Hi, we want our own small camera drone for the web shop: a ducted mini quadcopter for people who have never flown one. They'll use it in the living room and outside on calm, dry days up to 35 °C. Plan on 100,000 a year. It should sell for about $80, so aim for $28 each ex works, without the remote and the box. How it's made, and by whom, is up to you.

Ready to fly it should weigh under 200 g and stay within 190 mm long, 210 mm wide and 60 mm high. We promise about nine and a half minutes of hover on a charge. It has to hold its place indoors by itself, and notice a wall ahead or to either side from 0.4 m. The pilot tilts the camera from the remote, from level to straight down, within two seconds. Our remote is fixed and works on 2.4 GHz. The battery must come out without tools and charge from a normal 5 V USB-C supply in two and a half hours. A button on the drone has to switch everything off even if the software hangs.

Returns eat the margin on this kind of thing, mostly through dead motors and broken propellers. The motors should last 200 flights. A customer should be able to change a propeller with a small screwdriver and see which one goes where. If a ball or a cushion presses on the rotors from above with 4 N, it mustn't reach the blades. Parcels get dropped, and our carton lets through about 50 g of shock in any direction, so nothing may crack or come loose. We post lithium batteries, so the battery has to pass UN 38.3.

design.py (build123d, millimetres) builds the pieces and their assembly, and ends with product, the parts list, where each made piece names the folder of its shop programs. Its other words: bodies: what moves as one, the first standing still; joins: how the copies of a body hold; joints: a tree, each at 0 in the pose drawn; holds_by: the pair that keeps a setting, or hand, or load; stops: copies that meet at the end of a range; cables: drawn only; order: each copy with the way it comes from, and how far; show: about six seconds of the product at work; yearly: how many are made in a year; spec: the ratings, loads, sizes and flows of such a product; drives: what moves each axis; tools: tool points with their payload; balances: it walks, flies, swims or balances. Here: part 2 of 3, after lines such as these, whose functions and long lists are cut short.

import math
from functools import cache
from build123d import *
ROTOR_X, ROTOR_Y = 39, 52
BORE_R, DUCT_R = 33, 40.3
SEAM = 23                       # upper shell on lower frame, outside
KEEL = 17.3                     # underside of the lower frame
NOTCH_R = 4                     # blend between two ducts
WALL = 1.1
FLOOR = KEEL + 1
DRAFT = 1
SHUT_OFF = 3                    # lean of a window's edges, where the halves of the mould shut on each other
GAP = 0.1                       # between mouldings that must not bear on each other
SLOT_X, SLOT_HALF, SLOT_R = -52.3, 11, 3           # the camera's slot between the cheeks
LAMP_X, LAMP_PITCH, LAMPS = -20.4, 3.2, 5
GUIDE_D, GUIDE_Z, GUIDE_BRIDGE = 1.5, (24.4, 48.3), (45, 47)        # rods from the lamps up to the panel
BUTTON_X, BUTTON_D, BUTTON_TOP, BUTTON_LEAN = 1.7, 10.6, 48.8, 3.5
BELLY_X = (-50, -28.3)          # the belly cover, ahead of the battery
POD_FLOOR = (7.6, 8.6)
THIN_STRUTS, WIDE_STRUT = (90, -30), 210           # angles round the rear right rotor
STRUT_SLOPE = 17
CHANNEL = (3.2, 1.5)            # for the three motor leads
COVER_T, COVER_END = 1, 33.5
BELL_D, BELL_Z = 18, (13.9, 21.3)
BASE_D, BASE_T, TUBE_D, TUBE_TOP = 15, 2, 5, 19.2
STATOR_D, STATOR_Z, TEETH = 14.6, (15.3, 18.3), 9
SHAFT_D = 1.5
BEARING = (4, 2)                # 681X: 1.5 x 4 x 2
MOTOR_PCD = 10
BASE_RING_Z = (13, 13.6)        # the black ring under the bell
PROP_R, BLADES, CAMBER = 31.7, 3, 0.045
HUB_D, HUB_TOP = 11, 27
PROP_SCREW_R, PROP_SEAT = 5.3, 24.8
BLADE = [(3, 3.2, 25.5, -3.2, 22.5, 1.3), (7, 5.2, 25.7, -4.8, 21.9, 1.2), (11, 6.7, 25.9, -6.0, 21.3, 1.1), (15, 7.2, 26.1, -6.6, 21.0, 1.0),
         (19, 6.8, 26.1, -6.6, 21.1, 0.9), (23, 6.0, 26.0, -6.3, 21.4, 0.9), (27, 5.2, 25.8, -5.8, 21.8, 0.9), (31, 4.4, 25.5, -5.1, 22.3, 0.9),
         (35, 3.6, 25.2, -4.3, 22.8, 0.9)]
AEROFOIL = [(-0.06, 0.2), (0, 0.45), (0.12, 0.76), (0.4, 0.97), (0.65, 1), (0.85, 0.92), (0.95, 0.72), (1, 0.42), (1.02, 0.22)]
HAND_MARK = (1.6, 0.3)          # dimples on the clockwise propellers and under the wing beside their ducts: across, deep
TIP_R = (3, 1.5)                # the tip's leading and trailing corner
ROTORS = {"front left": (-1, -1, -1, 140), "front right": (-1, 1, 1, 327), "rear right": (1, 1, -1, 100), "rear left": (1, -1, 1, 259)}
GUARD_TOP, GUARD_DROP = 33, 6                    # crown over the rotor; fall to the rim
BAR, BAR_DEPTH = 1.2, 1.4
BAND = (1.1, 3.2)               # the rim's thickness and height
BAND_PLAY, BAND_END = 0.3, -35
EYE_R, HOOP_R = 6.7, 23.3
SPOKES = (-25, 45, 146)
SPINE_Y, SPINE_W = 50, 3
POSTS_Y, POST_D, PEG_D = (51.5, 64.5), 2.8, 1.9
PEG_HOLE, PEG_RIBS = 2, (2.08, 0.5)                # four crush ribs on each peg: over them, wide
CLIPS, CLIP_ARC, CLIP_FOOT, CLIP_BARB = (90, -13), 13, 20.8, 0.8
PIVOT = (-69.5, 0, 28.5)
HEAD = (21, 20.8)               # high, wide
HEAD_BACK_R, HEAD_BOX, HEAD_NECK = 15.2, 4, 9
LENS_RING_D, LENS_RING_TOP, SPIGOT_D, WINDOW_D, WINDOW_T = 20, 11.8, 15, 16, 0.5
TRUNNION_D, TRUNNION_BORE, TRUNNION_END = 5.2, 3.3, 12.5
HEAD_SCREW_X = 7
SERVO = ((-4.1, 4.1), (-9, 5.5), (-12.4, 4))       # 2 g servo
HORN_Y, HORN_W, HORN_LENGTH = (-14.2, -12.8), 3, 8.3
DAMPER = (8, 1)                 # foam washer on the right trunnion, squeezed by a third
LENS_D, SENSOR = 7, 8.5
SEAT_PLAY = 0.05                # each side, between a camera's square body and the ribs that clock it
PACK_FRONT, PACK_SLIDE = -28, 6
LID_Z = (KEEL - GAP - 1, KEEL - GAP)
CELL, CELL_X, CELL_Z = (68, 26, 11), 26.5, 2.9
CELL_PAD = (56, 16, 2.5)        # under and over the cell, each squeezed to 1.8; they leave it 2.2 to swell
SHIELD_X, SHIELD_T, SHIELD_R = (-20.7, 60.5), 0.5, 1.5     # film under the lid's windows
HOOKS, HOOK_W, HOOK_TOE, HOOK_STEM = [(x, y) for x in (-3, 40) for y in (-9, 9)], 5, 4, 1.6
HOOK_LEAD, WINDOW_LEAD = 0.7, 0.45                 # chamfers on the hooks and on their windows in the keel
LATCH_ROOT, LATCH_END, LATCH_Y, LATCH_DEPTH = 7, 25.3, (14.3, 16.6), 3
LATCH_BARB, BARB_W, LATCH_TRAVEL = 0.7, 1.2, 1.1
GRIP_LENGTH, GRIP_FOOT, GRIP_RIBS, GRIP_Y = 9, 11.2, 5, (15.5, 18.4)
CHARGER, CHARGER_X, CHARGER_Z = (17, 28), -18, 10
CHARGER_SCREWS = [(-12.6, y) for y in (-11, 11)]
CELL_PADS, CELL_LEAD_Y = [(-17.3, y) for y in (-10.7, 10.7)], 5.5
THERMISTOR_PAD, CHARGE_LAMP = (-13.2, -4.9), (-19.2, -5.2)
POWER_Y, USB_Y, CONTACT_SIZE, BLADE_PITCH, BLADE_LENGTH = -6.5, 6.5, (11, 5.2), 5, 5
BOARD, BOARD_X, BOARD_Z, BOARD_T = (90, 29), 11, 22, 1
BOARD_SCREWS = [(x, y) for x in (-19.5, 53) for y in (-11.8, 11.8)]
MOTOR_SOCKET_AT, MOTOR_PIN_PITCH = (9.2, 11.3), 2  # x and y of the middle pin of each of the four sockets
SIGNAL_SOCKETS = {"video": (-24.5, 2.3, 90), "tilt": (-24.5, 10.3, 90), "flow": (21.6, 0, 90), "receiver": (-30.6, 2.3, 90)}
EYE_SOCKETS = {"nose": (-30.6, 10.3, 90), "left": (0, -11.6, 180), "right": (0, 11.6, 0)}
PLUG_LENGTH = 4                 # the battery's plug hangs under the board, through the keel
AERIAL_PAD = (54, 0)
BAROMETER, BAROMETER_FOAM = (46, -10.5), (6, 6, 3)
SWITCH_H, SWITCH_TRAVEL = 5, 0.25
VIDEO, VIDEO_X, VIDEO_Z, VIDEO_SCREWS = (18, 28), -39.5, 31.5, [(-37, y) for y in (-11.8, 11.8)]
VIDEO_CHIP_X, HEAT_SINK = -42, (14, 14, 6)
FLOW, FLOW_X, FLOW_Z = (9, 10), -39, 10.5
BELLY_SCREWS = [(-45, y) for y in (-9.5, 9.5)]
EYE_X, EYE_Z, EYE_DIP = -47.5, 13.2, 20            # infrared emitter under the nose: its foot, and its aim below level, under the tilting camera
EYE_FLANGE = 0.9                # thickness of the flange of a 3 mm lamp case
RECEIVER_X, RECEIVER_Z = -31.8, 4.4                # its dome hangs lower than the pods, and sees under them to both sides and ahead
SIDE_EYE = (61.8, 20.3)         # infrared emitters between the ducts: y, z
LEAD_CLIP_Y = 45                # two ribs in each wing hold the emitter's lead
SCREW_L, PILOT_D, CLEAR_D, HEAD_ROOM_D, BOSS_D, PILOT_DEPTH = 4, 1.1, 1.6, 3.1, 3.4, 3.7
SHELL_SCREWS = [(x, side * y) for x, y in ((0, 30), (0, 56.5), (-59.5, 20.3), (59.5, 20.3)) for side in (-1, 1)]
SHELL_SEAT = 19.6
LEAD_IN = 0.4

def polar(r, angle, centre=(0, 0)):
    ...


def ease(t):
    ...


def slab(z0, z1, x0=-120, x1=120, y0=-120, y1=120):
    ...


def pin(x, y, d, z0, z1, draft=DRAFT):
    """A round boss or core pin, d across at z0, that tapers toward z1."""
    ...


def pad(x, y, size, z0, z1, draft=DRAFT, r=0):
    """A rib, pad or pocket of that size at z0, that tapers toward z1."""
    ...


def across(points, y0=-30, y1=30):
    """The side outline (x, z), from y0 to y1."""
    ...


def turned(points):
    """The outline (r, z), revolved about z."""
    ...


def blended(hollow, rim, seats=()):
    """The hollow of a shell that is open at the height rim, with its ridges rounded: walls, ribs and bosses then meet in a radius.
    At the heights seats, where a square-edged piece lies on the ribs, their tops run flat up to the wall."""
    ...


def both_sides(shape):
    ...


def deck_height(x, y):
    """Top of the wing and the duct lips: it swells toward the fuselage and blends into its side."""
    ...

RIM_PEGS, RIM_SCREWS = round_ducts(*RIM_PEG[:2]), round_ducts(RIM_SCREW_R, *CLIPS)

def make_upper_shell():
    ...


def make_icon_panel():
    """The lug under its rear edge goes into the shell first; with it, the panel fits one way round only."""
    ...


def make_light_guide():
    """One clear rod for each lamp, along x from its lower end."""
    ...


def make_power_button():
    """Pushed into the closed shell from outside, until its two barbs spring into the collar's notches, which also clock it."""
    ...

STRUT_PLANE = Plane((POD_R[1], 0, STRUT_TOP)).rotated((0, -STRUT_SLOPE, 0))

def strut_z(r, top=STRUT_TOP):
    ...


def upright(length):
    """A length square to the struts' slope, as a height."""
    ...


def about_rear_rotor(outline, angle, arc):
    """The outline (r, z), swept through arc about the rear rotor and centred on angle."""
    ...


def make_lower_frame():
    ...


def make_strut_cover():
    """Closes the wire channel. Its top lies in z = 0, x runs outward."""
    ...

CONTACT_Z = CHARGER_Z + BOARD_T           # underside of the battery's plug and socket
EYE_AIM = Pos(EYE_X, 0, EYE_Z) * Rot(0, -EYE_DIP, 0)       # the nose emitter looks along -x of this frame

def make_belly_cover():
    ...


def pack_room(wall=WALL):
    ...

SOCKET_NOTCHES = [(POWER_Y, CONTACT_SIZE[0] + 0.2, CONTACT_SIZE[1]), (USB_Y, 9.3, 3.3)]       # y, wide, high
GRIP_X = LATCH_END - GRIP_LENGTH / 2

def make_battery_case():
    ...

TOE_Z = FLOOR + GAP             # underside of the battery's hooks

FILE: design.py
def toe_windows():
    """The windows under the hooks; their top gives each toe its lead-in."""
    tip, half = -HOOK_TOE - 0.3, HOOK_W / 2 + 0.2
    window = across([(tip, LID_Z[0]), (0, LID_Z[0]), (0, TOE_Z), (tip + 1.5, TOE_Z), (tip, TOE_Z + 0.5)], -half, half)
    return [Pos(x, y) * window for x, y in HOOKS]


def make_battery_lid():
    """Welded into the case. It carries the four hooks and, on two spring arms, the ribbed grips with their barbs, which let go at 3 N each."""
    outline = (pack_room(WALL + GAP) & slab(*LID_Z)).faces().sort_by(Axis.Z)[0]
    under_arm, hook_top = LID_Z[1] - LATCH_DEPTH, TOE_Z + 0.8
    with BuildPart() as lid:
        extrude(outline, amount=LID_Z[1] - LID_Z[0], dir=(0, 0, 1))
        with BuildSketch(Plane.XY.offset(LID_Z[0])):
            with Locations(((LATCH_ROOT + LATCH_END + 1) / 2, LATCH_Y[0] - LATCH_TRAVEL / 2)):
                SlotOverall(LATCH_END + 1 - LATCH_ROOT, LATCH_TRAVEL)
            with Locations((LATCH_END, LATCH_Y[0] - LATCH_TRAVEL / 2)):
                Rectangle(1, 4, align=Align.MIN)
            mirror(about=Plane.XZ)
            with Locations(CHARGE_LAMP):
                Circle(1)
        extrude(amount=LID_Z[1] - LID_Z[0], mode=Mode.SUBTRACT)
        # Tongues that shut the notches over the two sockets
        add([pad(PACK_FRONT + 0.9, y, (1.5, w - 0.2), LID_Z[1], CONTACT_Z + high, 0) for y, w, high in SOCKET_NOTCHES])
        add([pad(x + HOOK_STEM / 2, y, (HOOK_STEM, HOOK_W), LID_Z[1], hook_top, 0) for x, y in HOOKS])
        add([pad(x - HOOK_TOE / 2, y, (HOOK_TOE, HOOK_W), TOE_Z, hook_top, 0) for x, y in HOOKS])
        add([pad(x + (HOOK_STEM - HOOK_TOE) / 2, y, (HOOK_STEM + HOOK_TOE, HOOK_W), hook_top, hook_top + HOOK_LEAD, 45) for x, y in HOOKS])
        add(toe_windows(), mode=Mode.SUBTRACT)
        # Each arm is a beam that runs on under the lid ahead of its root
        add(both_sides(slab(under_arm, LID_Z[0], LATCH_ROOT - 7, LATCH_END - 0.5, LATCH_Y[0], LATCH_Y[1] - GAP)))
        grip = pad(GRIP_X, sum(GRIP_Y) / 2, (GRIP_LENGTH, GRIP_Y[1] - GRIP_Y[0]), LID_Z[0], GRIP_FOOT)
        ribs = [pin(GRIP_X + (k - (GRIP_RIBS - 1) / 2) * 1.7, GRIP_Y[1], 1.2, LID_Z[0], GRIP_FOOT) for k in range(GRIP_RIBS)]
        add(both_sides(grip.fuse(*ribs)))
        outer, inner = LATCH_Y[1], LATCH_Y[1] - BARB_W
        barb = Face(Wire.make_polygon([(x, y, LID_Z[1]) for x, y in ((LATCH_END - 3, inner), (LATCH_END, inner), (LATCH_END, outer),
                                                                    (LATCH_END - 1.4, outer), (LATCH_END - 3, outer - LATCH_BARB - 2 * GAP))]))
        add(both_sides(Solid.extrude(barb, (0, 0, FLOOR - LID_Z[1]))))
    return lid.part


SHIELD = (SHIELD_X[1] - SHIELD_X[0], CELL[1])


def make_cell_shield():
    with BuildPart() as film:
        with BuildSketch():
            RectangleRounded(*SHIELD, SHIELD_R)
        extrude(amount=SHIELD_T)
    return film.part


# ================================================================ Guard
def guard_height(x, y):
    """Top of the guard: a dome over each rotor, which stays high along the bar between them."""
    r = math.hypot(abs(x) - ROTOR_X, y - ROTOR_Y) / (DUCT_R + BAND_PLAY)
    ridge = 0.85 * ease((ROTOR_X - abs(x)) / 30) * math.exp(-((y - SPINE_Y) / 20) ** 2)
    return GUARD_TOP - GUARD_DROP * (0.55 * r ** 2 + 0.45 * r ** 4) * (1 - ridge)


@cache
def guard_dome():
    return Face.make_surface_from_array_of_points([[Vector(x, y, guard_height(x, y)) for y in range(22, 99, 4)] for x in range(-84, 85, 4)], 0.03, max_deg=3)


def under_dome(drop, depth):
    return Solid.extrude(Pos(0, 0, -drop) * guard_dome(), (0, 0, -depth))


def clip_shut_offs():
    """The steel that reaches down inside the rim to each clip's barb. Its back and its ends lean."""
    inner, foot, top = DUCT_R + BAND_PLAY, SEAM - 0.5, SEAM + 6
    half, lean = inner * math.radians(CLIP_ARC + 0.4) / 2, (top - foot) * math.tan(math.radians(SHUT_OFF + 1))
    outline = [(inner - 2, foot), (inner + 0.02, foot), (inner + 0.02, SEAM - GAP), (inner + 0.12, top), (inner - 2 - lean, top)]
    wedge = across([(-half, foot), (half, foot), (half + lean, top), (-half - lean, top)], 30, 50)
    rear = [about_rear_rotor(outline, angle, CLIP_ARC + 4) & (Pos(ROTOR_X, ROTOR_Y) * Rot(0, 0, angle - 90) * wedge) for angle in CLIPS]
    return rear + [solid.mirror(Plane.YZ) for solid in rear]


def guard_clip(angle):
    """A tab under the rim, narrower at its foot, with a barb that slides on over the ring."""
    inner, barb, half = DUCT_R + BAND_PLAY, DUCT_R - CLIP_BARB, DUCT_R * math.radians(CLIP_ARC) / 2
    outline = [(inner + 0.02, SEAM + 1.6), (inner + 0.02, SEAM - GAP), (barb, SEAM - GAP), (barb, SEAM - 0.6), (inner, CLIP_FOOT),
               (inner + BAND[0] - 0.1, CLIP_FOOT), (inner + BAND[0] - 0.02, SEAM + 1.6)]
    taper = across([(0.5 - half, CLIP_FOOT - 1), (half - 0.5, CLIP_FOOT - 1), (half, SEAM + 2), (-half, SEAM + 2)], 30, 50)
    return about_rear_rotor(outline, angle, CLIP_ARC + 2) & (Pos(ROTOR_X, ROTOR_Y) * Rot(0, 0, angle - 90) * taper)


def guard_rest(angle):
    """A foot under a spoke, where it crosses the lip."""
    r = DUCT_R - 2.7
    foot = deck_height(*polar(r, angle, (ROTOR_X, ROTOR_Y))) + GAP
    return about_rear_rotor([(r, foot), (r + 2, foot), (r + 2, GUARD_TOP), (r, GUARD_TOP)], angle, 1.4) & under_dome(BAR * 0.8, 12)


def guard_peg(y, top):
    """Pressed into the deck on its four crush ribs; its tip is the lead-in."""
    over, wide = PEG_RIBS
    ribs = turned([(0, SEAM + 0.1), (PEG_D / 2 - 0.3, SEAM + 0.1), (over / 2, SEAM + 0.8), (over / 2, top), (0, top)])
    cross = slab(SEAM, top, -2, 2, -wide / 2, wide / 2).fuse(slab(SEAM, top, -wide / 2, wide / 2, -2, 2), pin(0, 0, PEG_D, SEAM, top, 0))
    return Pos(0, y) * (ribs & cross)


def make_guard():
    """The right guard; turned half round, it is the left one. In glass-filled nylon the hoop bears 5 N and the eye 9 N before they meet the propeller."""
    centre, inner = (ROTOR_X, ROTOR_Y), DUCT_R + BAND_PLAY
    meet = math.degrees(math.acos(-ROTOR_X / (DUCT_R + NOTCH_R)))
    notch = polar(DUCT_R + NOTCH_R, meet, centre)
    bar_meets_hoop = 180 + math.degrees(math.asin((ROTOR_Y - SPINE_Y) / HOOP_R))
    with BuildSketch() as band:
        with BuildLine():
            for r in (inner, inner + BAND[0]):
                CenterArc(centre, r, BAND_END, meet - BAND_END)
                CenterArc(notch, DUCT_R + NOTCH_R - r, -90, meet - 90)
            Line(polar(inner, BAND_END, centre), polar(inner + BAND[0], BAND_END, centre))
            Line((0, notch[1] - NOTCH_R + BAND_PLAY), (0, notch[1] - NOTCH_R + BAND_PLAY + BAND[0]))
        make_face()
        mirror(about=Plane.YZ)
    with BuildSketch() as web:
        with Locations(centre):
            Circle(EYE_R + BAR / 2)
            for angle in SPOKES:
                Rectangle(inner + 0.5, BAR, rotation=angle, align=(Align.MIN, Align.CENTER))
        with Locations((0, SPINE_Y)):
            Rectangle(ROTOR_X, BAR, align=(Align.MIN, Align.CENTER))
            Rectangle(SPINE_W / 2, notch[1] - NOTCH_R + 0.9 - SPINE_Y, align=(Align.MIN, Align.MIN))
        with BuildLine(mode=Mode.PRIVATE) as hoop:
            CenterArc(centre, HOOP_R, SPOKES[0], bar_meets_hoop - SPOKES[0])
        SlotArc(hoop.line.edge(), BAR - 0.1)
        with Locations(centre):
            Circle(EYE_R - BAR / 2, mode=Mode.SUBTRACT)
        mirror(about=Plane.YZ)
        add(band.sketch)
        # Every junction is blended
        windows = [v for hole in web.face().inner_wires() if len(hole.edges()) > 2 for v in hole.vertices() if abs(v.X) > 0.1]
        near_spine = [v for v in windows if abs(v.X) < SPINE_W]
        fillet(near_spine, 2.2)
        for r in (EYE_R + BAR / 2, HOOP_R - BAR / 2 + 0.05, HOOP_R + BAR / 2 - 0.05, inner):
            fillet([v for hole in web.face().inner_wires() for v in hole.vertices() if abs(math.dist((abs(v.X), v.Y), centre) - r) < 0.01
                    and sharp(hole, v)], 0.9)
    with BuildPart() as guard:
        extrude(web.sketch, amount=GUARD_TOP + 2, dir=(0, 0, 1))
        add(under_dome(0, BAR_DEPTH), mode=Mode.INTERSECT)
        add(extrude(band.sketch, amount=GUARD_TOP + 2, dir=(0, 0, 1), mode=Mode.PRIVATE) & under_dome(BAR / 2, BAND[1] - BAR / 2))
        # Posts with their pegs and stiffening ribs
        for y, way in zip(POSTS_Y, (1, -1)):
            foot, top = deck_height(0, y) + 0.05, guard_height(0, y) - BAR / 2
            add([pin(0, y, POST_D, top, foot), guard_peg(y, foot)])
            add(pad(0, y + way * 2, (1, 3.4), GUARD_TOP, foot + 0.3, 0.5) & under_dome(BAR * 0.8, 12))
        # Rests on the lip, and clips under the ring
        rear = [*map(guard_rest, SPOKES), *map(guard_clip, CLIPS)]
        add(rear + [solid.mirror(Plane.YZ) for solid in rear])
        add([steel & slab(SEAM - GAP, GUARD_TOP) for steel in clip_shut_offs()], mode=Mode.SUBTRACT)
    return guard.part


def sharp(wire, vertex):
    """Whether the wire turns a corner at the vertex."""
    spot = Vector(vertex)
    ways = [edge.tangent_at(end) for edge in wire.edges() for end in (0, 1) if (edge.position_at(end) - spot).length < 1e-4]
    return abs(ways[0].dot(ways[1])) < 0.95


# ================================================================ Propellers
def blade_line(row, side, stations=AEROFOIL):
    """The blade's upper (1) or lower (-1) face or its middle (0) at one radius; it runs on past both edges."""
    r, lead_y, lead_z, trail_y, trail_z, thick = row
    chord = lead_y - trail_y
    points = [Vector(r, trail_y + chord * t, trail_z + (lead_z - trail_z) * t + CAMBER * chord * 4 * t * (1 - t) + side * share * thick / 2) for t, share in stations]
    return Edge.make_spline(points, parameters=[t - stations[0][0] for t, _ in stations])


@cache
def blade_sheet():
    wires = []
    for row in BLADE:
        upper, lower = blade_line(row, 1), blade_line(row, -1)
        wires.append(Wire([upper, Edge.make_line(upper @ 1, lower @ 1), lower, Edge.make_line(lower @ 0, upper @ 0)]))
    return Solid.make_loft(wires)


def hub_pockets():
    with BuildPart() as pockets:
        with BuildSketch(Plane.XY.offset(BELL_Z[1])):
            with BuildLine(mode=Mode.PRIVATE) as arc:
                CenterArc((0, 0), 3.2, -32, 64)
            with PolarLocations(0, 2):
                SlotArc(arc.line.edge(), 2.2)
        extrude(amount=HUB_TOP - BELL_Z[1] - 1.2, taper=DRAFT)
    return pockets.part


def shaft_hole(top=HUB_TOP):
    return pin(0, 0, SHAFT_D + 0.12, BELL_Z[1], top, 0.5)


@cache
def make_propeller_ccw():
    with BuildSketch() as plan:
        with BuildLine():
            lead, trail = Spline([(row[0], row[1]) for row in BLADE]), Spline([(row[0], row[3]) for row in BLADE])
            Line(lead @ 0, trail @ 0)
            Line(lead @ 1, trail @ 1)
        make_face()
        Circle(PROP_R, mode=Mode.INTERSECT)
        for radius, side in zip(TIP_R, (1, -1)):
            fillet([v for v in plan.vertices() if abs(math.hypot(v.X, v.Y) - PROP_R) < 0.01 and v.Y * side > 3.5], radius)
    blade = Solid.extrude(Pos(0, 0, 15) * plan.face(), (0, 0, 15)) & blade_sheet()
    with BuildPart() as propeller:
        add(pin(0, 0, HUB_D, BELL_Z[1], HUB_TOP, 0))
        fillet(propeller.edges().sort_by(Axis.Z)[-1], 0.5)
        add([pin(0, y, 4, BELL_Z[1], HUB_TOP - 0.6, 0) for y in (-PROP_SCREW_R, PROP_SCREW_R)])
        with PolarLocations(0, BLADES):
            add(blade)
        add(hub_pockets(), mode=Mode.SUBTRACT)
        add(shaft_hole(), mode=Mode.SUBTRACT)
        for y in (-PROP_SCREW_R, PROP_SCREW_R):
            add([pin(0, y, 2.7, PROP_SEAT, HUB_TOP + 1, -DRAFT), pin(0, y, CLEAR_D, PROP_SEAT, BELL_Z[1], 0.5)], mode=Mode.SUBTRACT)
    return propeller.part


def make_propeller_cw():
    with BuildPart() as propeller:
        add(make_propeller_ccw().mirror(Plane.XZ))
        add([pin(x, 0, HAND_MARK[0], HUB_TOP, HUB_TOP - HAND_MARK[1], 30) for x in (-3.6, 3.6)], mode=Mode.SUBTRACT)
    return propeller.part


# ================================================================ Camera
def half_trunnions(side):
    """Half of each hollow trunnion on that side of the seam. The left has a shoulder, against which the damper on the right presses the head."""
    r, root, shoulder = TRUNNION_D / 2, HEAD[1] / 2 - 0.5, SLOT_HALF + 0.05
    end = [(r, TRUNNION_END - 0.3), (r - 0.3, TRUNNION_END), (0, TRUNNION_END)]
    left = Rot(90, 0, 0) * turned([(0, root), (r + 1, root), (r + 1, shoulder), (r, shoulder), *end])
    right = Rot(-90, 0, 0) * turned([(0, root), (r, root), *end])
    return [trunnion & slab(min(0, 9 * side), max(0, 9 * side)) for trunnion in (left, right)]


def trunnion_bore():
    return Solid.make_cylinder(TRUNNION_BORE / 2, 30, Plane((0, -15, 0), z_dir=(0, 1, 0)))


SENSOR_Z = SERVO[2][1] + 1.3


@cache
def head_front(wall=0.0):
    """From the box at the seam to the round neck."""
    with BuildPart() as body:
        for z, size, r in ((0, HEAD, 2), (HEAD_BOX, (HEAD[0] - 0.3, HEAD[1] - 0.3), 2), (HEAD_NECK - wall, (18.4, 18.4), 8.6)):
            with BuildSketch(Plane.XY.offset(z)):
                RectangleRounded(size[0] - 2 * wall, size[1] - 2 * wall, r - wall)
        loft(ruled=True)
    return body.part


def make_camera_front():
    bosses = [pin(x, 0, BOSS_D, 0, HEAD_NECK, -DRAFT).fuse(pad(1.3 * x, 0, (2.4, 2), 0, HEAD_NECK, -DRAFT)) for x in (-HEAD_SCREW_X, HEAD_SCREW_X)]
    # Two ribs, with a lead-in, clock the module's square body
    half, top = SENSOR / 2 + SEAT_PLAY, SENSOR_Z + 0.2
    rib = [(half, HEAD_NECK), (half, top + LEAD_IN), (half + LEAD_IN, top), (half + 1.2, top), (half + 1.2, HEAD_NECK)]
    bosses += [across([(way * x, z) for x, z in rib], -SENSOR / 2 + 0.4, SENSOR / 2 - 0.4) for way in (-1, 1)]
    with BuildPart() as front:
        add(head_front())
        add(half_trunnions(1))
        add(head_front(WALL).cut(*bosses), mode=Mode.SUBTRACT)
        add(pin(0, 0, SPIGOT_D, HEAD_NECK, HEAD_NECK + 1.1, 0) - pin(0, 0, SPIGOT_D - 2, HEAD_NECK, HEAD_NECK + 2, 0))
        add([trunnion_bore(), pin(0, 0, LENS_D + 0.2, HEAD_BOX, HEAD_NECK + 2, 0)], mode=Mode.SUBTRACT)
        add([pin(x, 0, PILOT_D, 0, PILOT_DEPTH, 0.5) for x in (-HEAD_SCREW_X, HEAD_SCREW_X)], mode=Mode.SUBTRACT)
    return front.part


@cache
def head_back(wall=0.0):
    """The box behind the seam; its back is round about the pivot."""
    barrel = Solid.make_cylinder(HEAD_BACK_R - wall, 30, Plane((0, -15, 0), x_dir=(0, 0, 1), z_dir=(0, 1, 0)))
    return pad(0, 0, [v - 2 * wall for v in HEAD], 0, -HEAD_BACK_R - 1, 1.5, 2 - wall) & barrel


def head_screw_wells():
    return [pin(x, 0, HEAD_ROOM_D - 0.2, -1, -HEAD_BACK_R - 1, -0.5) for x in (-HEAD_SCREW_X, HEAD_SCREW_X)]


def make_camera_back():
    # Two screw wells and two ribs hold the servo between them
    width = 2 * (HEAD_SCREW_X - SERVO[0][1] - 0.25)
    inside = [pad(way * (HEAD_SCREW_X + 2), 0, (width + 4, width), 0, -HEAD_BACK_R, -0.5, 1.5) for way in (-1, 1)]
    inside += [pad(0, SERVO[1][1] + 0.8, (6, 1), -8, -HEAD_BACK_R, -0.5), pad(0, -5, (6, 1), SERVO[2][0], -HEAD_BACK_R, -0.5)]
    with BuildPart() as rear:
        add(head_back())
        add(half_trunnions(-1))
        add(blended(head_back(WALL).cut(*inside), 0), mode=Mode.SUBTRACT)
        add([trunnion_bore(), *head_screw_wells()], mode=Mode.SUBTRACT)
        add([pin(x, 0, CLEAR_D, 1, -2, 0) for x in (-HEAD_SCREW_X, HEAD_SCREW_X)], mode=Mode.SUBTRACT)
    return rear.part


WINDOW_Z = LENS_RING_TOP - WINDOW_T - 0.1


def make_lens_ring():
    r, bore, hole, seat = LENS_RING_D / 2, SPIGOT_D / 2 + 0.05, LENS_D / 2 + 0.2, WINDOW_D / 2 + GAP
    with BuildPart() as ring:
        with BuildSketch(Plane.XZ):
            Polygon((bore, HEAD_NECK), (r, HEAD_NECK), (r - 0.05, LENS_RING_TOP - 0.6), (r - 0.7, LENS_RING_TOP), (seat, LENS_RING_TOP), (seat, WINDOW_Z),
                    (hole, WINDOW_Z), (hole, WINDOW_Z - 1.05), (bore, WINDOW_Z - 1.05), align=None)
        revolve(axis=Axis.Z)
    return ring.part


def make_lens_window():
    with BuildPart() as window:
        with BuildSketch():
            Circle(WINDOW_D / 2)
        extrude(amount=WINDOW_T)
    return window.part


# ================================================================ Circuit boards, bare
def bare_board(size, centre_x, screws):
    with BuildPart() as board:
        with BuildSketch():
            RectangleRounded(*size, 1.5)
            with Locations([(x - centre_x, y) for x, y in screws]):
                Circle(CLEAR_D / 2, mode=Mode.SUBTRACT)
        extrude(amount=BOARD_T)
    return board.part


def make_main_board():
    return bare_board(BOARD, BOARD_X, BOARD_SCREWS)


def make_charger_board():
    return bare_board(CHARGER, CHARGER_X, CHARGER_SCREWS)


# ================================================================ Bought parts
def tube(outside, inside, z0, z1):
    with BuildPart() as ring:
        with BuildSketch(Plane.XY.offset(z0)):
            Circle(outside / 2)
            Circle(inside / 2, mode=Mode.SUBTRACT)
        extrude(amount=z1 - z0)
    return ring.part


def pan_screw(d, length, head_d, head_h, tip_d, tip_length):
    """The head bears on z = 0, the shank points to -z."""
    with BuildPart() as screw:
        add(turned([(0, -length), (tip_d / 2, -length), (d / 2, tip_length - length), (d / 2, 0), (head_d / 2, 0), (head_d / 2, 0.55 * head_h),
                    (0.34 * head_d, head_h), (0, head_h)]))
        with BuildSketch(Plane.XY.offset(head_h)):
            Rectangle(0.55 * head_d, 0.12 * head_d)
            Rectangle(0.12 * head_d, 0.55 * head_d)
        extrude(amount=-0.6 * head_h, mode=Mode.SUBTRACT)
    return screw.part


def make_tapping_screw():
    return pan_screw(1.4, SCREW_L, 2.66, 1.16, 0.3, 1.1)


def make_motor_screw():
    return pan_screw(1.6, 3, 3.2, 1.3, 1.2, 0.2)


PROP_SCREW_L = 5


def make_propeller_screw():
    return pan_screw(1.4, PROP_SCREW_L, 2.5, 1, 1.1, 0.15)


BASE_Z = POD_FLOOR[1]
CAP_Z = BELL_Z[1] - 1.5


def make_motor_base():
    """The plate with three M1.6 holes, the tube for both bearings and, on three legs, the ring under the bell."""
    with BuildPart() as base:
        add([pin(0, 0, BASE_D, BASE_Z, BASE_Z + BASE_T, 0), pin(0, 0, TUBE_D, BASE_Z, TUBE_TOP, 0)])
        add(tube(BELL_D, BASE_D - 1.2, *BASE_RING_Z))
        add([Rot(0, 0, a) * slab(BASE_Z + BASE_T, BASE_RING_Z[0], BASE_D / 2 - 0.8, BASE_D / 2 - 0.1, -1, 1) for a in (60, 180, 300)])
        with Locations((0, 0, TUBE_TOP)):
            CounterBoreHole(1.6, BEARING[0] / 2, BEARING[1])
            with PolarLocations(MOTOR_PCD / 2, 3, 60):
                Hole(0.8)
        add(pin(0, 0, BEARING[0], BASE_Z, BASE_Z + BEARING[1], 0), mode=Mode.SUBTRACT)
    return base.part


@cache
def make_motor_stator():
    with BuildPart() as stator:
        with BuildSketch(Plane.XY.offset(STATOR_Z[0])):
            Circle(STATOR_D / 2)
            Circle(STATOR_D / 2 - 0.6, mode=Mode.SUBTRACT)
            with PolarLocations(STATOR_D / 2, TEETH, 180 / TEETH):
                Rectangle(2, 1.1, mode=Mode.SUBTRACT)
            with PolarLocations(STATOR_D / 4, TEETH):
                Rectangle(STATOR_D / 2 - 0.6, 1.2)
            Circle(TUBE_D / 2 + 0.8)
            Circle(TUBE_D / 2, mode=Mode.SUBTRACT)
        extrude(amount=STATOR_Z[1] - STATOR_Z[0])
    return stator.part


LEAD_Z = BASE_Z + BASE_T + 0.5


def make_motor_winding():
    """Nine coils, their links, and the tail where the three leads are soldered on."""
    height = STATOR_Z[1] - STATOR_Z[0]
    with BuildPart() as coil:
        with BuildSketch(Plane.YZ.offset(3.6)), Locations((0, sum(STATOR_Z) / 2)):
            RectangleRounded(2.5, height + 1.8, 0.9)
            Rectangle(1.2, height, mode=Mode.SUBTRACT)
        extrude(amount=2.9)
    with BuildPart() as winding:
        with PolarLocations(0, TEETH):
            add(coil.part)
        add(tube(9.4, 8, STATOR_Z[0] - 1.3, STATOR_Z[0] - 0.7))
        add(slab(LEAD_Z - 0.4, STATOR_Z[0] - 1, 4, 4.7, -1.4, 1.4))
    return winding.part


def make_motor_can():
    with BuildPart() as can:
        add(tube(BELL_D, BELL_D - 1.2, BELL_Z[0], BELL_Z[1] - 0.2))
        chamfer(can.edges().filter_by(GeomType.CIRCLE).group_by(SortBy.RADIUS)[-1].sort_by(Axis.Z)[-1], 0.4)
    return can.part


def make_motor_magnet():
    with BuildPart() as ring:
        add(tube(BELL_D - 1.2, STATOR_D + 0.4, STATOR_Z[0] - 0.5, STATOR_Z[1] + 0.5))
        with Locations((0, 0, sum(STATOR_Z) / 2)), PolarLocations(STATOR_D / 2, 12):
            Box(1.6, 0.6, 6, mode=Mode.SUBTRACT)
    return ring.part

def make_motor_cap():
    """The bell's top, with cooling windows and two M1.4 holes for the propeller."""
    with BuildPart() as cap:
        with BuildSketch(Plane.XY.offset(CAP_Z)):
            Circle(BELL_D / 2 - 0.6)
            with BuildLine(mode=Mode.PRIVATE) as arc:
                CenterArc((0, 0), 6.1, 20, 28)
            for turn in (0, 112, 180, 292):
                SlotArc(arc.line.edge().rotate(Axis.Z, turn), 2.8, mode=Mode.SUBTRACT)
            Circle(SHAFT_D / 2, mode=Mode.SUBTRACT)
            with Locations((0, PROP_SCREW_R), (0, -PROP_SCREW_R)):
                Circle(0.7, mode=Mode.SUBTRACT)
        extrude(amount=BELL_Z[1] - CAP_Z)
        add(tube(2.4, SHAFT_D, TUBE_TOP + 0.03, CAP_Z))
    return cap.part


def make_motor_shaft():
    with BuildPart() as shaft:
        add(pin(0, 0, SHAFT_D, BASE_Z - 1, HUB_TOP, 0))
        chamfer(shaft.edges().filter_by(GeomType.CIRCLE), 0.2)
        add(tube(SHAFT_D + 1, 1.1, BASE_Z - 0.35, BASE_Z - 0.05), mode=Mode.SUBTRACT)
    return shaft.part


def make_shaft_clip():
    with BuildPart() as clip:
        add(tube(2.8, 1.1, BASE_Z - 0.35, BASE_Z - 0.05))
        add(slab(0, BASE_Z, 0, 3, -0.4, 0.4), mode=Mode.SUBTRACT)
    return clip.part


def make_motor_bearing():
    return tube(BEARING[0], SHAFT_D + 0.02, 0, BEARING[1])


def make_tilt_servo():
    (x0, x1), (y0, y1), (z0, z1) = SERVO
    with BuildPart() as servo:
        add(slab(z0, z1, x0, x1, y0, y1))
        fillet(servo.edges().filter_by(Axis.Y), 0.8)
        with Locations(Plane.XZ.offset(-y0)):
            Hole(1.53, 3)
    return servo.part


def make_servo_output():
    """The splined shaft with the horn that comes with the servo."""
    with BuildPart() as output:
        with BuildSketch(Plane.XZ.offset(-HORN_Y[1])):
            Circle(2.3)
            Rectangle(HORN_LENGTH, HORN_W, align=(Align.MAX, Align.CENTER))
        extrude(amount=HORN_Y[1] - HORN_Y[0])
        with BuildSketch(Plane.XZ.offset(-HORN_Y[1])):
            Circle(1.5)
        extrude(amount=HORN_Y[1] - SERVO[1][0] - 2.95)
    return output.part


def make_tilt_damper():
    return tube(DAMPER[0], TRUNNION_D, 0, DAMPER[1])


def make_camera_module():
    with BuildPart() as module:
        add(pad(0, 0, (SENSOR, SENSOR), SENSOR_Z, HEAD_NECK - WALL, 0, 0.6))
        add(pin(0, 0, LENS_D, HEAD_NECK - WALL, WINDOW_Z - 0.3, 0))
        add(pin(0, 0, 3, WINDOW_Z - 0.9, WINDOW_Z, -50), mode=Mode.SUBTRACT)
    return module.part


def make_video_module():
    with BuildPart() as module:
        add(bare_board(VIDEO, VIDEO_X, VIDEO_SCREWS))
        add([pad(VIDEO_CHIP_X - VIDEO_X, 0, (9, 9), BOARD_T, BOARD_T + 1, 0), pad(-3.5, -10.7, (5, 4), BOARD_T, BOARD_T + 0.9, 0), pad(-5, 10.5, (3, 5), BOARD_T, BOARD_T + 2.4, 0),
             pad(6.5, 2.5, (3, 6), BOARD_T, BOARD_T + 2.4, 0)])
    return module.part


def make_heat_sink():
    with BuildPart() as sink:
        Box(*HEAT_SINK, align=(Align.CENTER, Align.CENTER, Align.MIN))
        with Locations((0, 0, 1)), GridLocations(0, 2.7, 1, 5):
            Box(HEAT_SINK[0], 2.2, HEAT_SINK[2], align=(Align.CENTER, Align.CENTER, Align.MIN), mode=Mode.SUBTRACT)
    return sink.part


def make_flow_module():
    with BuildPart() as module:
        add([pad(0, 0, FLOW, 0, 0.8, 0, 1), pin(0, 0, 5, 0, -3.6, 0), pad(-1, 2, (3, 3), 0.8, 1.6, 0)])
    return module.part


def make_aerial():
    """A quarter wave at 2.4 GHz, bent to lie under the shell."""
    with BuildPart() as aerial:
        with BuildLine(Plane.XZ) as way:
            FilletPolyline((0, 0), (0, 8), (24, 8), radius=3)
        with BuildSketch() as wire:
            Circle(0.3)
        sweep(wire.sketch, way.line)
    return aerial.part


def make_infrared_eye():
    """A 3 mm lamp case; its flange stands on z = 0."""
    with BuildPart() as eye:
        add(pin(0, 0, 3, 0, 4.4, 0))
        fillet(eye.edges().sort_by(Axis.Z)[-1], 1.4)
        add(pin(0, 0, 3.8, 0, EYE_FLANGE, 0))
    return eye.part


def make_cell():
    with BuildPart() as cell:
        Box(*CELL, align=(Align.CENTER, Align.CENTER, Align.MIN))
        fillet(cell.edges().filter_by(Axis.X), 2)
    return cell.part


def make_cell_pad():
    with BuildPart() as foam:
        Box(*CELL_PAD, align=(Align.CENTER, Align.CENTER, Align.MIN))
    return foam.part


def make_barometer_foam():
    with BuildPart() as foam:
        Box(*BAROMETER_FOAM, align=(Align.CENTER, Align.CENTER, Align.MIN))
    return foam.part


def blades(plan, grow=0.0):
    """Both blades, or their ways: plan gives x and the half thickness there."""
    outline = [(x, BLADE_PITCH / 2 + side * half, 1 - grow) for side in (-1, 1) for x, half in plan[::side]]
    return both_sides(Solid.extrude(Face(Wire.make_polygon(outline)), (0, 0, 3.2 + 2 * grow)))


def make_battery_plug():
    """Its face lies in x = 0, and its top on the main board's underside. The blades are pointed."""
    with BuildPart() as plug:
        add(slab(0, BOARD_Z - CONTACT_Z, -PLUG_LENGTH, 0, -CONTACT_SIZE[0] / 2, CONTACT_SIZE[0] / 2))
        chamfer(plug.faces().sort_by(Axis.Z)[0].edges(), LEAD_IN)
        add(blades([(0, 0.3), (BLADE_LENGTH - 0.8, 0.3), (BLADE_LENGTH, 0.1)]))
    return plug.part


def make_battery_socket():
    """Each funnel catches its blade 0.8 aside and leads it between a pair of sprung contacts, which give 0.3 either way; they are drawn solid."""
    with BuildPart() as socket:
        add(slab(0, CONTACT_SIZE[1], 0, 7, -CONTACT_SIZE[0] / 2, CONTACT_SIZE[0] / 2))
        add(blades([(0, 0.9), (1, 0.6), (2, 0.6), (2.8, 0.3), (3.8, 0.3), (4.2, 0.6), (BLADE_LENGTH + 0.5, 0.6)], 0.5), mode=Mode.SUBTRACT)
    return socket.part


def make_usb_socket():
    """USB Type-C receptacle: mouth 8.34 x 2.56."""
    with BuildPart() as socket:
        with BuildSketch(Plane.YZ), Locations((0, 1.6)):
            RectangleRounded(8.94, 3.2, 1.2)
        extrude(amount=6.8)
        with BuildSketch(Plane.YZ), Locations((0, 1.6)):
            RectangleRounded(8.34, 2.56, 1)
            Rectangle(6.7, 0.7, mode=Mode.SUBTRACT)
        extrude(amount=6.2, mode=Mode.SUBTRACT)
    return socket.part


#        long, wide, high, high when mated
SH_2, SH_3, SH_4, SH_5 = ((ways + 2, 2.9, 4.25, 6.3) for ways in (2, 3, 4, 5))      # JST SH with two to five ways
PICOBLADE_3, MOTOR_CONNECTOR = (5.5, 3.2, 4.2, 5.7), (7.9, 4.5, 6, 8)              # Molex PicoBlade with three ways; three ways at 2 mm


def plug_body(size, tight=0.0):
    """With the rib that keys it."""
    return pad(0, 0, (size[0] - 1 + tight, size[1] - 1), 1.2, size[2], 0).fuse(pad(0, size[1] / 2 - 0.4, (1.4, 0.8), 2, size[2], 0))


def wire_socket(size):
    with BuildPart() as socket:
        add(pad(0, 0, size[:2], 0, size[2], 0))
        add(plug_body(size), mode=Mode.SUBTRACT)
    return socket.part


def wire_plug(size):
    with BuildPart() as plug:
        add([plug_body(size, 0.04), pad(0, 0, (size[0] - 0.2, size[1] - 0.6), size[2], size[3], 0)])
    return plug.part


def make_signal_socket():
    return wire_socket(SH_4)


def make_signal_plug():
    return wire_plug(SH_4)


def make_video_socket():
    return wire_socket(SH_5)


def make_video_plug():
    return wire_plug(SH_5)


def make_servo_socket():
    return wire_socket(PICOBLADE_3)


def make_servo_plug():
    return wire_plug(PICOBLADE_3)


def make_receiver_socket():
    return wire_socket(SH_3)


def make_receiver_plug():
    return wire_plug(SH_3)


def make_emitter_socket():
    return wire_socket(SH_2)


def make_emitter_plug():
    return wire_plug(SH_2)


def make_motor_socket():
    return wire_socket(MOTOR_CONNECTOR)


def make_motor_plug():
    return wire_plug(MOTOR_CONNECTOR)


def make_switch_body():
    with BuildPart() as body:
        add(pad(0, 0, (6, 6), 0, 3.5, 0, 0.4))
        add(pin(0, 0, 3.56, 3.5, 2 - SWITCH_TRAVEL, 0), mode=Mode.SUBTRACT)
    return body.part


def make_switch_plunger():
    with BuildPart() as plunger:
        add(pin(0, 0, 3.5, 2, SWITCH_H, 0))
    return plunger.part


# ================================================================ Places
def heading(sx, sy):
    """Which way a rotor's wide strut runs."""
    x, y = polar(1, WIDE_STRUT)
    return math.degrees(math.atan2(sy * y, sx * x))


STATORS = [Pos(sx * ROTOR_X, sy * ROTOR_Y) * Rot(0, 0, heading(sx, sy)) for sx, sy, _, _ in ROTORS.values()]
BELLS = [Pos(sx * ROTOR_X, sy * ROTOR_Y) * Rot(0, 0, angle) for sx, sy, _, angle in ROTORS.values()]
CAMERA = Pos(PIVOT) * Rot(0, -90, 0)
UPWARD = Rot(180, 0, 0)
BOARD_TOP = BOARD_Z + BOARD_T
(VIDEO_PLUG, SERVO_PLUG, FLOW_PLUG, RECEIVER_PLUG), EYE_PLUGS = ([Pos(x, y, BOARD_TOP) * Rot(0, 0, turn) for x, y, turn in sockets.values()] for sockets in (SIGNAL_SOCKETS, EYE_SOCKETS))
MOTOR_PLUGS = [Pos(sx * MOTOR_SOCKET_AT[0], sy * MOTOR_SOCKET_AT[1], BOARD_TOP) * Rot(0, 0, 90 - 90 * sy) for sx, sy, _, _ in ROTORS.values()]
NOSE_EYE = EYE_AIM * Rot(0, -90, 0)
SIDE_EYES = [Pos(0, side * SIDE_EYE[0], SIDE_EYE[1]) * Rot(-90 * side, 0, 0) for side in (-1, 1)]

if __name__ == "__main__":
    screw, motor_screw, propeller_screw, bearing = make_tapping_screw(), make_motor_screw(), make_propeller_screw(), make_motor_bearing()
    base, stator, winding, can = make_motor_base(), make_motor_stator(), make_motor_winding(), make_motor_can()
    magnet, cap, shaft, clip = make_motor_magnet(), make_motor_cap(), make_motor_shaft(), make_shaft_clip()
    guard, cover, eye, clockwise, anticlockwise = make_guard(), make_strut_cover(), make_infrared_eye(), make_propeller_cw(), make_propeller_ccw()
    aerial, cell_pad = make_aerial(), make_cell_pad()
    emitter_socket, emitter_plug, motor_socket, motor_plug = make_emitter_socket(), make_emitter_plug(), make_motor_socket(), make_motor_plug()
    assembly = Compound(children=[
        Location() * make_lower_frame(),  # Lower frame-1
        Location() * make_upper_shell(),  # Upper shell-1
        Location() * make_icon_panel(),  # Icon panel-1
        Pos(LAMP_X, 0, GUIDE_Z[0]) * Rot(0, -90, 0) * make_light_guide(),  # Light guide-1
        Pos(BUTTON_X, 0) * make_power_button(),  # Power button-1
        Location() * make_belly_cover(),  # Belly cover-1
        *[Rot(0, 0, turn) * guard for turn in (0, 180)],  # Guard
        *[place * STRUT_PLANE.location * cover for place in STATORS],  # Strut cover
        *[place * clockwise for place in BELLS[0::2]],  # Propeller CW
        *[place * anticlockwise for place in BELLS[1::2]],  # Propeller CCW
        *[place * base for place in STATORS],  # Motor base
        *[place * stator for place in STATORS],  # Motor stator
        *[place * winding for place in STATORS],  # Motor winding
        *[place * Pos(0, 0, z) * bearing for place in STATORS for z in (BASE_Z, TUBE_TOP - BEARING[1])],  # Motor bearing
        *[place * can for place in BELLS],  # Motor bell
        *[place * cap for place in BELLS],  # Motor cap
        *[place * magnet for place in BELLS],  # Motor magnet
        *[place * shaft for place in BELLS],  # Motor shaft
        *[place * clip for place in BELLS],  # Motor clip
        *[place * Pos(*polar(MOTOR_PCD / 2, a), POD_FLOOR[0]) * UPWARD * motor_screw for place in STATORS for a in (60, 180, 300)],  # Motor screw
        *[place * Pos(0, y, PROP_SEAT) * propeller_screw for place in BELLS for y in (-PROP_SCREW_R, PROP_SCREW_R)],  # Propeller screw
        CAMERA * make_camera_front(),  # Camera front-1
        CAMERA * make_camera_back(),  # Camera back-1
        CAMERA * make_lens_ring(),  # Lens ring-1
        CAMERA * Pos(0, 0, WINDOW_Z) * make_lens_window(),  # Lens window-1
        CAMERA * make_camera_module(),  # Camera module-1
        CAMERA * make_tilt_servo(),  # Tilt servo-1
        CAMERA * make_servo_output(),  # Servo output-1
        CAMERA * Pos(0, HEAD[1] / 2, 0) * Rot(-90, 0, 0) * make_tilt_damper(),  # Tilt damper-1
        Pos(BOARD_X, 0, BOARD_Z) * make_main_board(),  # Main board-1
        Pos(*BAROMETER, BOARD_TOP) * make_barometer_foam(),  # Barometer foam-1
        Pos(BUTTON_X, 0, BOARD_TOP) * make_switch_body(),  # Switch-1
        Pos(BUTTON_X, 0, BOARD_TOP) * make_switch_plunger(),  # Switch plunger-1
        FLOW_PLUG * make_signal_socket(),  # Signal socket-1
        FLOW_PLUG * make_signal_plug(),  # Signal plug-1
        VIDEO_PLUG * make_video_socket(),  # Video socket-1
        VIDEO_PLUG * make_video_plug(),  # Video plug-1
        SERVO_PLUG * make_servo_socket(),  # Servo socket-1
        SERVO_PLUG * make_servo_plug(),  # Servo plug-1
        RECEIVER_PLUG * make_receiver_socket(),  # Receiver socket-1
        RECEIVER_PLUG * make_receiver_plug(),  # Receiver plug-1
        *[place * emitter_socket for place in EYE_PLUGS],  # Emitter socket
        *[place * emitter_plug for place in EYE_PLUGS],  # Emitter plug
        *[place * motor_socket for place in MOTOR_PLUGS],  # Motor socket
        *[place * motor_plug for place in MOTOR_PLUGS],  # Motor plug
        Pos(VIDEO_X, 0, VIDEO_Z) * make_video_module(),  # Video module-1
        Pos(VIDEO_CHIP_X, 0, VIDEO_Z + BOARD_T + 1) * make_heat_sink(),  # Heat sink-1
        Pos(*AERIAL_PAD, BOARD_TOP) * Rot(0, 0, 180) * aerial,  # Aerial-1
        Pos(VIDEO_X - 3, -10.7, VIDEO_Z + BOARD_T + 0.9) * aerial,  # Aerial-2
        Pos(FLOW_X, 0, FLOW_Z) * make_flow_module(),  # Flow camera-1
        *[place * eye for place in [NOSE_EYE, *SIDE_EYES]],  # Infrared emitter
        Pos(RECEIVER_X, 0, RECEIVER_Z + EYE_FLANGE) * UPWARD * eye,  # Infrared receiver-1
        Pos(BELLY_X[1], POWER_Y, CONTACT_Z) * make_battery_plug(),  # Battery plug-1
        Location() * make_battery_case(),  # Battery case-1
        Location() * make_battery_lid(),  # Battery lid-1
        Pos(CELL_X, 0, CELL_Z) * make_cell(),  # Cell-1
        *[Pos(CELL_X, 0, z) * cell_pad for z in (CELL_Z - CELL_PAD[2], CELL_Z + CELL[2])],  # Cell pad
        Pos(sum(SHIELD_X) / 2, 0, LID_Z[0] - SHIELD_T) * make_cell_shield(),  # Cell shield-1
        Pos(CHARGER_X, 0, CHARGER_Z) * make_charger_board(),  # Charger board-1
        Pos(PACK_FRONT, POWER_Y, CONTACT_Z) * make_battery_socket(),  # Battery socket-1
        Pos(PACK_FRONT + 0.2, USB_Y, CONTACT_Z) * make_usb_socket(),  # USB socket-1
        *[Pos(x, y, SHELL_SEAT) * UPWARD * screw for x, y in SHELL_SCREWS],  # Screw
        *[Pos(x, y, BOARD_TOP) * screw for x, y in BOARD_SCREWS],  # Screw
        *[Pos(x, y, VIDEO_Z + BOARD_T) * screw for x, y in VIDEO_SCREWS],  # Screw
        *[Pos(x, y, FLOOR) * screw for x, y in BELLY_SCREWS],  # Screw
        *[CAMERA * Pos(x, 0, -1) * UPWARD * screw for x in (-HEAD_SCREW_X, HEAD_SCREW_X)],  # Screw
        *[Pos(x, y, CONTACT_Z) * screw for x, y in CHARGER_SCREWS],  # Screw
        *[Pos(x, y, SHELL_SEAT) * UPWARD * screw for x, y in RIM_SCREWS],  # Screw
    ])


# ================================================================ Cables
def cable(d, colour, *stations):
    """Each station: a point, the way that the cable runs there and, if it isn't the airframe, its body."""
    return {"d": d, "finish": f"{colour} plastic", "through": [[s[2] if len(s) > 2 else "airframe", [round(v, 2) for v in s[0]], list(s[1])] for s in stations]}


UP, DOWN, FORE, AFT = (0, 0, 1), (0, 0, -1), (-1, 0, 0), (1, 0, 0)


def motor_lead(sx, sy, k, colour):
    """Lead k (-1, 0, 1): from the winding along the strut's channel, through the wing and over the board's edge into its plug."""
    along, side, slope = polar(1, WIDE_STRUT), polar(1.03 * k, WIDE_STRUT + 90), math.tan(math.radians(STRUT_SLOPE))
    lying = lambda r: strut_z(r) - upright(COVER_T + CHANNEL[1] / 2)
    strut = [((ROTOR_X + r * along[0] + side[0], ROTOR_Y + r * along[1] + side[1], z), (*along, rise))
             for r, z, rise in ((4.7, LEAD_Z, 0), (8, LEAD_Z, 0), (13, lying(13), slope), (23, lying(23), slope), (34.5, lying(34.5), slope))]
    x, y, top = MOTOR_SOCKET_AT[0] + MOTOR_PIN_PITCH * k, MOTOR_SOCKET_AT[1], BOARD_TOP + MOTOR_CONNECTOR[3]
    wing = [((5.2 + 1.1 * k, 28, 20.4), (0, -1, 0.1)), ((7.5 + 1.5 * k, 22.5, 21.6), (0.25, -1, 0.3)), ((x, y + 6, top - 4), UP), ((x, y + 6, top), UP),
            ((x, y + 3, top + 3), (0, -1, 0)), ((x, y, top), DOWN)]
    return cable(1, colour, *[((sx * p[0], sy * p[1], p[2]), (sx * w[0], sy * w[1], w[2])) for p, w in strut + wing])


def cell_lead(side, colour):
    """Through the bulkhead's notch, and long enough to be soldered from under the board with the cell lying clear of it."""
    (x, y), level = CELL_PADS[side > 0], CONTACT_Z + 1.9
    return cable(1.5, colour, ((CELL_X - CELL[0] / 2, side * CELL_LEAD_Y, level), FORE), ((x + 4.5, side * (CELL_LEAD_Y + 1.4), level + 1.7), (-1, side * 0.7, 0.15)),
                 ((x, y, CONTACT_Z), (-0.15, side * 0.15, -1)))


def from_plug(name, dx=0.0, dy=0.0):
    x, y, _ = {**SIGNAL_SOCKETS, **EYE_SOCKETS}[name]
    return (x + dx, y + dy, BOARD_TOP + (PICOBLADE_3 if name == "tilt" else SH_4)[3]), UP


def through_cheek(z):
    """Along the right cheek and in through the hollow trunnion, where tilting only twists the lead."""
    return [((-53, 14.6, z + 2), (-1, 0, -0.4)), ((PIVOT[0] + 3.6, 14.6, z), FORE), ((PIVOT[0], 11, z), (0, -1, 0))]


def servo_lead(shift, colour):
    run = [((-30, 12, 36.8), (-1, 0.3, 0.1)), ((-42, 15, 34.6), (-1, 0, -0.3)), *through_cheek(PIVOT[2] - 0.6)]
    return cable(0.6, colour, from_plug("tilt", 0, 2 * shift), *[([v + shift for v in point], way) for point, way in run],
                 ((PIVOT[0] + shift, SERVO[1][1], PIVOT[2] - 0.6 + shift), (0, -1, 0), "camera"))


def side_eye_lead(name, side):
    """Down into the wing, past its two screw bosses and through the clip between them."""
    return cable(1, "grey", from_plug(name), ((0, 14.3 * side, 32.3), (0, side, 0)), ((-0.3, 17.4 * side, 28.5), (-0.1, 0.2 * side, -1)),
                 ((-2.6, 30 * side, 22.6), (0, side, -0.1)), ((0, LEAD_CLIP_Y * side, 20), (0, side, 0)),
                 ((-2.5, 56.3 * side, 21.3), (0, side, 0)), ((0, SIDE_EYE[0] * side, SIDE_EYE[1]), (0.2, side, 0)))


def belly_eye_lead(name, y, *end):
    """Forward under the video module, and down through the keel."""
    (x, start, top), _ = from_plug(name)
    return cable(0.7, "grey", from_plug(name), ((x - 2, start - 0.2, top + 1.7), (-1, -0.1, 0)), ((-36.4, (start + y) / 2, 27.5), (-0.4, (y - start) / 12, -1)),
                 ((-37.4, y, KEEL), DOWN), *end)


VIDEO_TOP = VIDEO_Z + BOARD_T + 2.4
# Supply rails
#   VRAW  3.7 V: cell, with a 25 A trip > 18 AWG leads > charger board > blade socket > blade plug on the main board. Off, it feeds only the on/off latch, a few microamps
#   VBAT  3.7 V, 9 A in hover and 22 A at most: VRAW through the main switch, an 85 A transistor that the latch works
#   +3V3  3.3 V, 0.15 A: regulator on VRAW, enabled by the latch, which limits its own current; controllers, sensors, radio and flow camera
#   VBAT through a resettable fuse each: video module 1.25 A, tilt servo 0.5 A
#   VBUS  5 V, 0.9 A: USB socket > switching charger, 1 A with 0.3 W of loss, which the cell's thermistor stops when cold or hot; the battery is slid off to charge
# Each motor: its own controller, which holds it to 5.3 A by a shunt and its amplifier, and three half bridges > Motor socket > three 24 AWG leads in the wide strut
# Tilt servo: pulse from the flight controller > Servo socket > three leads through the right trunnion: brown minus, red plus in the middle, orange pulse
# Camera module > micro-coax bundle through the right trunnion > video module > Video socket
# Flow camera > Signal socket
# Obstacles: the flight controller flashes one emitter at a time at 38 kHz, each on its own pin and Emitter socket; the receiver's answer, by the Receiver socket,
#   so tells on which side a wall stands within about half a metre. Black glue over their backs keeps them from seeing each other inside the belly.
#   The nose emitter's beam passes under the camera at every tilt
# Video module, servo, flow camera and receiver each have a plug that fits no other socket
# Stop: the power button, held for a second, flips the latch, which shuts off the main switch and the regulator, and so the drives and all else, without any firmware
# The leads of the two cameras, the video module and the infrared eyes have two to six cores, each lead drawn as one strand
CABLES = [
    *[motor_lead(sx, sy, k, colour) for sx, sy, _, _ in ROTORS.values() for k, colour in ((-1, "red"), (0, "black"), (1, "white"))],
    cell_lead(-1, "red"), cell_lead(1, "black"),
    cable(0.6, "white", ((CELL_X - CELL[0] / 2, -4, CONTACT_Z + 2.2), FORE), ((-11, -4.2, CONTACT_Z + 2.2), (-1, -0.2, 0)), ((*THERMISTOR_PAD, CONTACT_Z), DOWN)),
    cable(1.1, "yellow", from_plug("video"), ((*SIGNAL_SOCKETS["video"][:2], VIDEO_TOP), UP), ((-28.7, 2.4, VIDEO_TOP + 4.2), FORE), ((VIDEO_X + 6.5, 2.5, VIDEO_TOP), DOWN)),
    *[servo_lead(0.45 * k, colour) for k, colour in ((-1, "brown"), (0, "red"), (1, "orange"))],
    cable(1, "black", ((VIDEO_X - 6.5, 10.5, VIDEO_TOP - 0.8), (-1, 0.5, 0)), *through_cheek(PIVOT[2] + 0.6),
          ((PIVOT[0] - 3, 6.8, PIVOT[2] + 0.6), (-1, -0.4, 0), "camera"), ((PIVOT[0] - 6.6, SENSOR / 2, PIVOT[2] + 0.6), (-0.8, -1, 0), "camera")),
    cable(1, "blue", from_plug("flow"), ((17, -2, 33.4), (-1, -0.5, 0)), ((BUTTON_X, -6, 33.4), (-1, -0.15, 0)), ((LAMP_X, -8.2, 33.4), FORE), ((-28, -5.6, 30.2), (-1, 0.4, -0.7)),
          ((-35, -3, 25.4), (-1, 0.3, -0.8)), ((FLOW_X, -0.8, 18), (-0.2, 0, -1)), ((FLOW_X, -0.8, FLOW_Z + 0.8), DOWN)),
    side_eye_lead("left", -1), side_eye_lead("right", 1),
    belly_eye_lead("nose", 4.2, ((-41.5, 2.6, EYE_Z + 1.4), (-1, -0.4, -0.2)), ((EYE_X, 0, EYE_Z), (-1, 0, -math.tan(math.radians(EYE_DIP))))),
    belly_eye_lead("receiver", 1.6, ((-33, 1, FLOW_Z + 1.5), (0.5, -0.1, -1)), ((RECEIVER_X, 0, RECEIVER_Z + EYE_FLANGE), DOWN)),
]


# ================================================================ Product
def copies(piece, first, last=None):
    return [f"{piece}-{k}" for k in range(first, (last or first) + 1)]


def moulded(name, material, finish):
    return {name: {"folder": name.lower().replace(" ", "_"), "material": material, "finish": finish}}


def bought(name, finish, material, grams, **more):
    return {"bought": name, "finish": finish, "material": material, "grams": grams, **more}


def tapped(d, pitch, places, z0, z1):
    return [{"male": False, "d": d, "pitch": pitch, "from": [x, y, z0], "to": [x, y, z1]} for x, y in places]


def motor_still(n):
    return [f"Motor {part}-{n}" for part in ("base", "stator", "winding")] + copies("Motor bearing", 2 * n - 1, 2 * n)


def motor_turning(n):
    return [f"Motor {part}-{n}" for part in ("bell", "cap", "magnet", "shaft", "clip")]


def put(what, way=UP, travel=30):
    return {"put": what, "from": list(way), "travel": travel}


GREY, BLACK = "#9b9da3 plastic", "#202024 plastic"
MOTOR = "brushless outrunner motor 1503, 7500 rpm/V, 3.7 V 20 W"
TILT_SERVO = "micro servo 2 g without lugs, with horn, 3.7 V 0.5 W, 250:1"
SWITCH = "tactile switch 6 x 6 x 5, 3.5 N"
PROPELLERS = ["Propeller CW-1", "Propeller CCW-1", "Propeller CW-2", "Propeller CCW-2"]
SOCKETS, PLUGS = ([f"{kind} {half}-1" for kind in ("Signal", "Video", "Servo", "Receiver")] + copies(f"Emitter {half}", 1, 3) + copies(f"Motor {half}", 1, 4)
                  for half in ("socket", "plug"))
TOP_SPEED = 21000 * 6           # degrees a second
SPIN = lambda turns: {f"{name} rotor": hand * 360 * turns for name, (_, _, hand, _) in ROTORS.items()}

product = {
    "name": "Ducted mini camera quadcopter",
    "yearly": 100000,
    "pieces": {
        **moulded("Lower frame", "ABS", GREY), **moulded("Upper shell", "ABS", GREY), **moulded("Belly cover", "ABS", GREY),
        **moulded("Strut cover", "PP", GREY), **moulded("Power button", "ABS", GREY), **moulded("Light guide", "PC", "clear"),
        **moulded("Icon panel", "PC", "#161618 plastic"),          # smoked, so that the lamps shine through; drawn opaque
        **moulded("Guard", "PA6-GF30", BLACK), **moulded("Propeller CW", "PA6", BLACK), **moulded("Propeller CCW", "PA6", BLACK),
        **moulded("Camera front", "ABS", BLACK), **moulded("Camera back", "ABS", BLACK), **moulded("Lens ring", "ABS", BLACK),
        **moulded("Battery case", "ABS", GREY), **moulded("Battery lid", "ABS", GREY),
        "Lens window": {"folder": "lens_window", "material": "PC", "finish": "clear"},
        "Cell pad": {"folder": "cell_pad", "material": "foam", "finish": "black foam"},
        "Cell shield": {"folder": "cell_shield", "material": "PC", "finish": "clear"},
        "Barometer foam": {"folder": "barometer_foam", "material": "foam", "finish": "black foam"},
        "Main board": {"folder": "main_board", "material": "FR4", "finish": "#1d6b3c plastic"},
        "Charger board": {"folder": "charger_board", "material": "FR4", "finish": "#1d6b3c plastic"},
        "Motor base": bought(MOTOR, "black paint", "aluminium 6061-T6", 1, threads=tapped(1.6, 0.35, [polar(MOTOR_PCD / 2, a) for a in (60, 180, 300)], BASE_Z, BASE_Z + BASE_T)),
        "Motor stator": bought(MOTOR, "#4d6b52 paint", "electrical steel M270-35A", 1.5),
        "Motor winding": bought(MOTOR, "copper", "copper", 0.8),
        "Motor bearing": bought(MOTOR, "steel", "bearing steel 100Cr6", 0.12),
        "Motor bell": bought(MOTOR, "chrome", "steel DC01", 1.4),
        "Motor cap": bought(MOTOR, "black paint", "aluminium 6061-T6", 0.6, threads=tapped(1.4, 0.3, [(0, -PROP_SCREW_R), (0, PROP_SCREW_R)], BELL_Z[1], CAP_Z)),
        "Motor magnet": bought(MOTOR, "dark grey paint", "bonded NdFeB", 0.9),
        "Motor shaft": bought(MOTOR, "steel", "stainless steel 420", 0.26),
        "Motor clip": bought(MOTOR, "steel", "spring steel", 0.01),
        "Tilt servo": bought(TILT_SERVO, "#2b3f8f plastic", "ABS", 1.9),
        "Servo output": bought(TILT_SERVO, "white plastic", "acetal (POM)", 0.15),
        "Tilt damper": bought("self-adhesive foam washer 5.2 x 8 x 1, film-faced", "black foam", "foam", 0.01),
        "Heat sink": bought("stick-on heat sink 14 x 14 x 6, with thermal tape", "aluminium", "aluminium 6063-T6", 1.1),
        "Camera module": bought("camera module with lens, 8.5 x 8.5, 3.3 V 0.2 W", "black plastic", "ABS", 0.6),
        "Video module": bought("Wi-Fi video board 18 x 28, 3.7 V 1.2 W", "#17406e plastic", "FR4", 1.8),
        "Aerial": bought("wire aerial 2.4 GHz, 31 mm", "white plastic", "copper", 0.03),
        "Flow camera": bought("optical flow camera module, 3.3 V 0.05 W", "black plastic", "FR4", 0.4),
        "Infrared emitter": bought("infrared emitter 3 mm, 940 nm, 20 mA, 34 degree beam", "#2a2438 plastic", "PC", 0.1),
        "Infrared receiver": bought("infrared receiver 3 mm, 38 kHz, 3.3 V, with amplifier, daylight filter and all-round dome", "black plastic", "PC", 0.1),
        "Switch": bought(SWITCH, "steel", "PA6", 0.2),
        "Switch plunger": bought(SWITCH, "black plastic", "PA6", 0.03),
        "Signal socket": bought("JST SH socket, 4-way", "white plastic", "PA6", 0.08),
        "Signal plug": bought("JST SH plug, 4-way, keyed", "#e8e2d0 plastic", "PA6", 0.05),
        "Video socket": bought("JST SH socket, 5-way", "white plastic", "PA6", 0.09),
        "Video plug": bought("JST SH plug, 5-way, keyed", "#e8e2d0 plastic", "PA6", 0.06),
        "Servo socket": bought("Molex PicoBlade socket, 3-way, 1.25 mm pitch", "white plastic", "PA6", 0.08),
        "Servo plug": bought("Molex PicoBlade plug, 3-way, 1.25 mm pitch, keyed", "#e8e2d0 plastic", "PA6", 0.05),
        "Receiver socket": bought("JST SH socket, 3-way", "white plastic", "PA6", 0.07),
        "Receiver plug": bought("JST SH plug, 3-way, keyed", "#e8e2d0 plastic", "PA6", 0.04),
        "Emitter socket": bought("JST SH socket, 2-way", "white plastic", "PA6", 0.05),
        "Emitter plug": bought("JST SH plug, 2-way, keyed", "#e8e2d0 plastic", "PA6", 0.03),
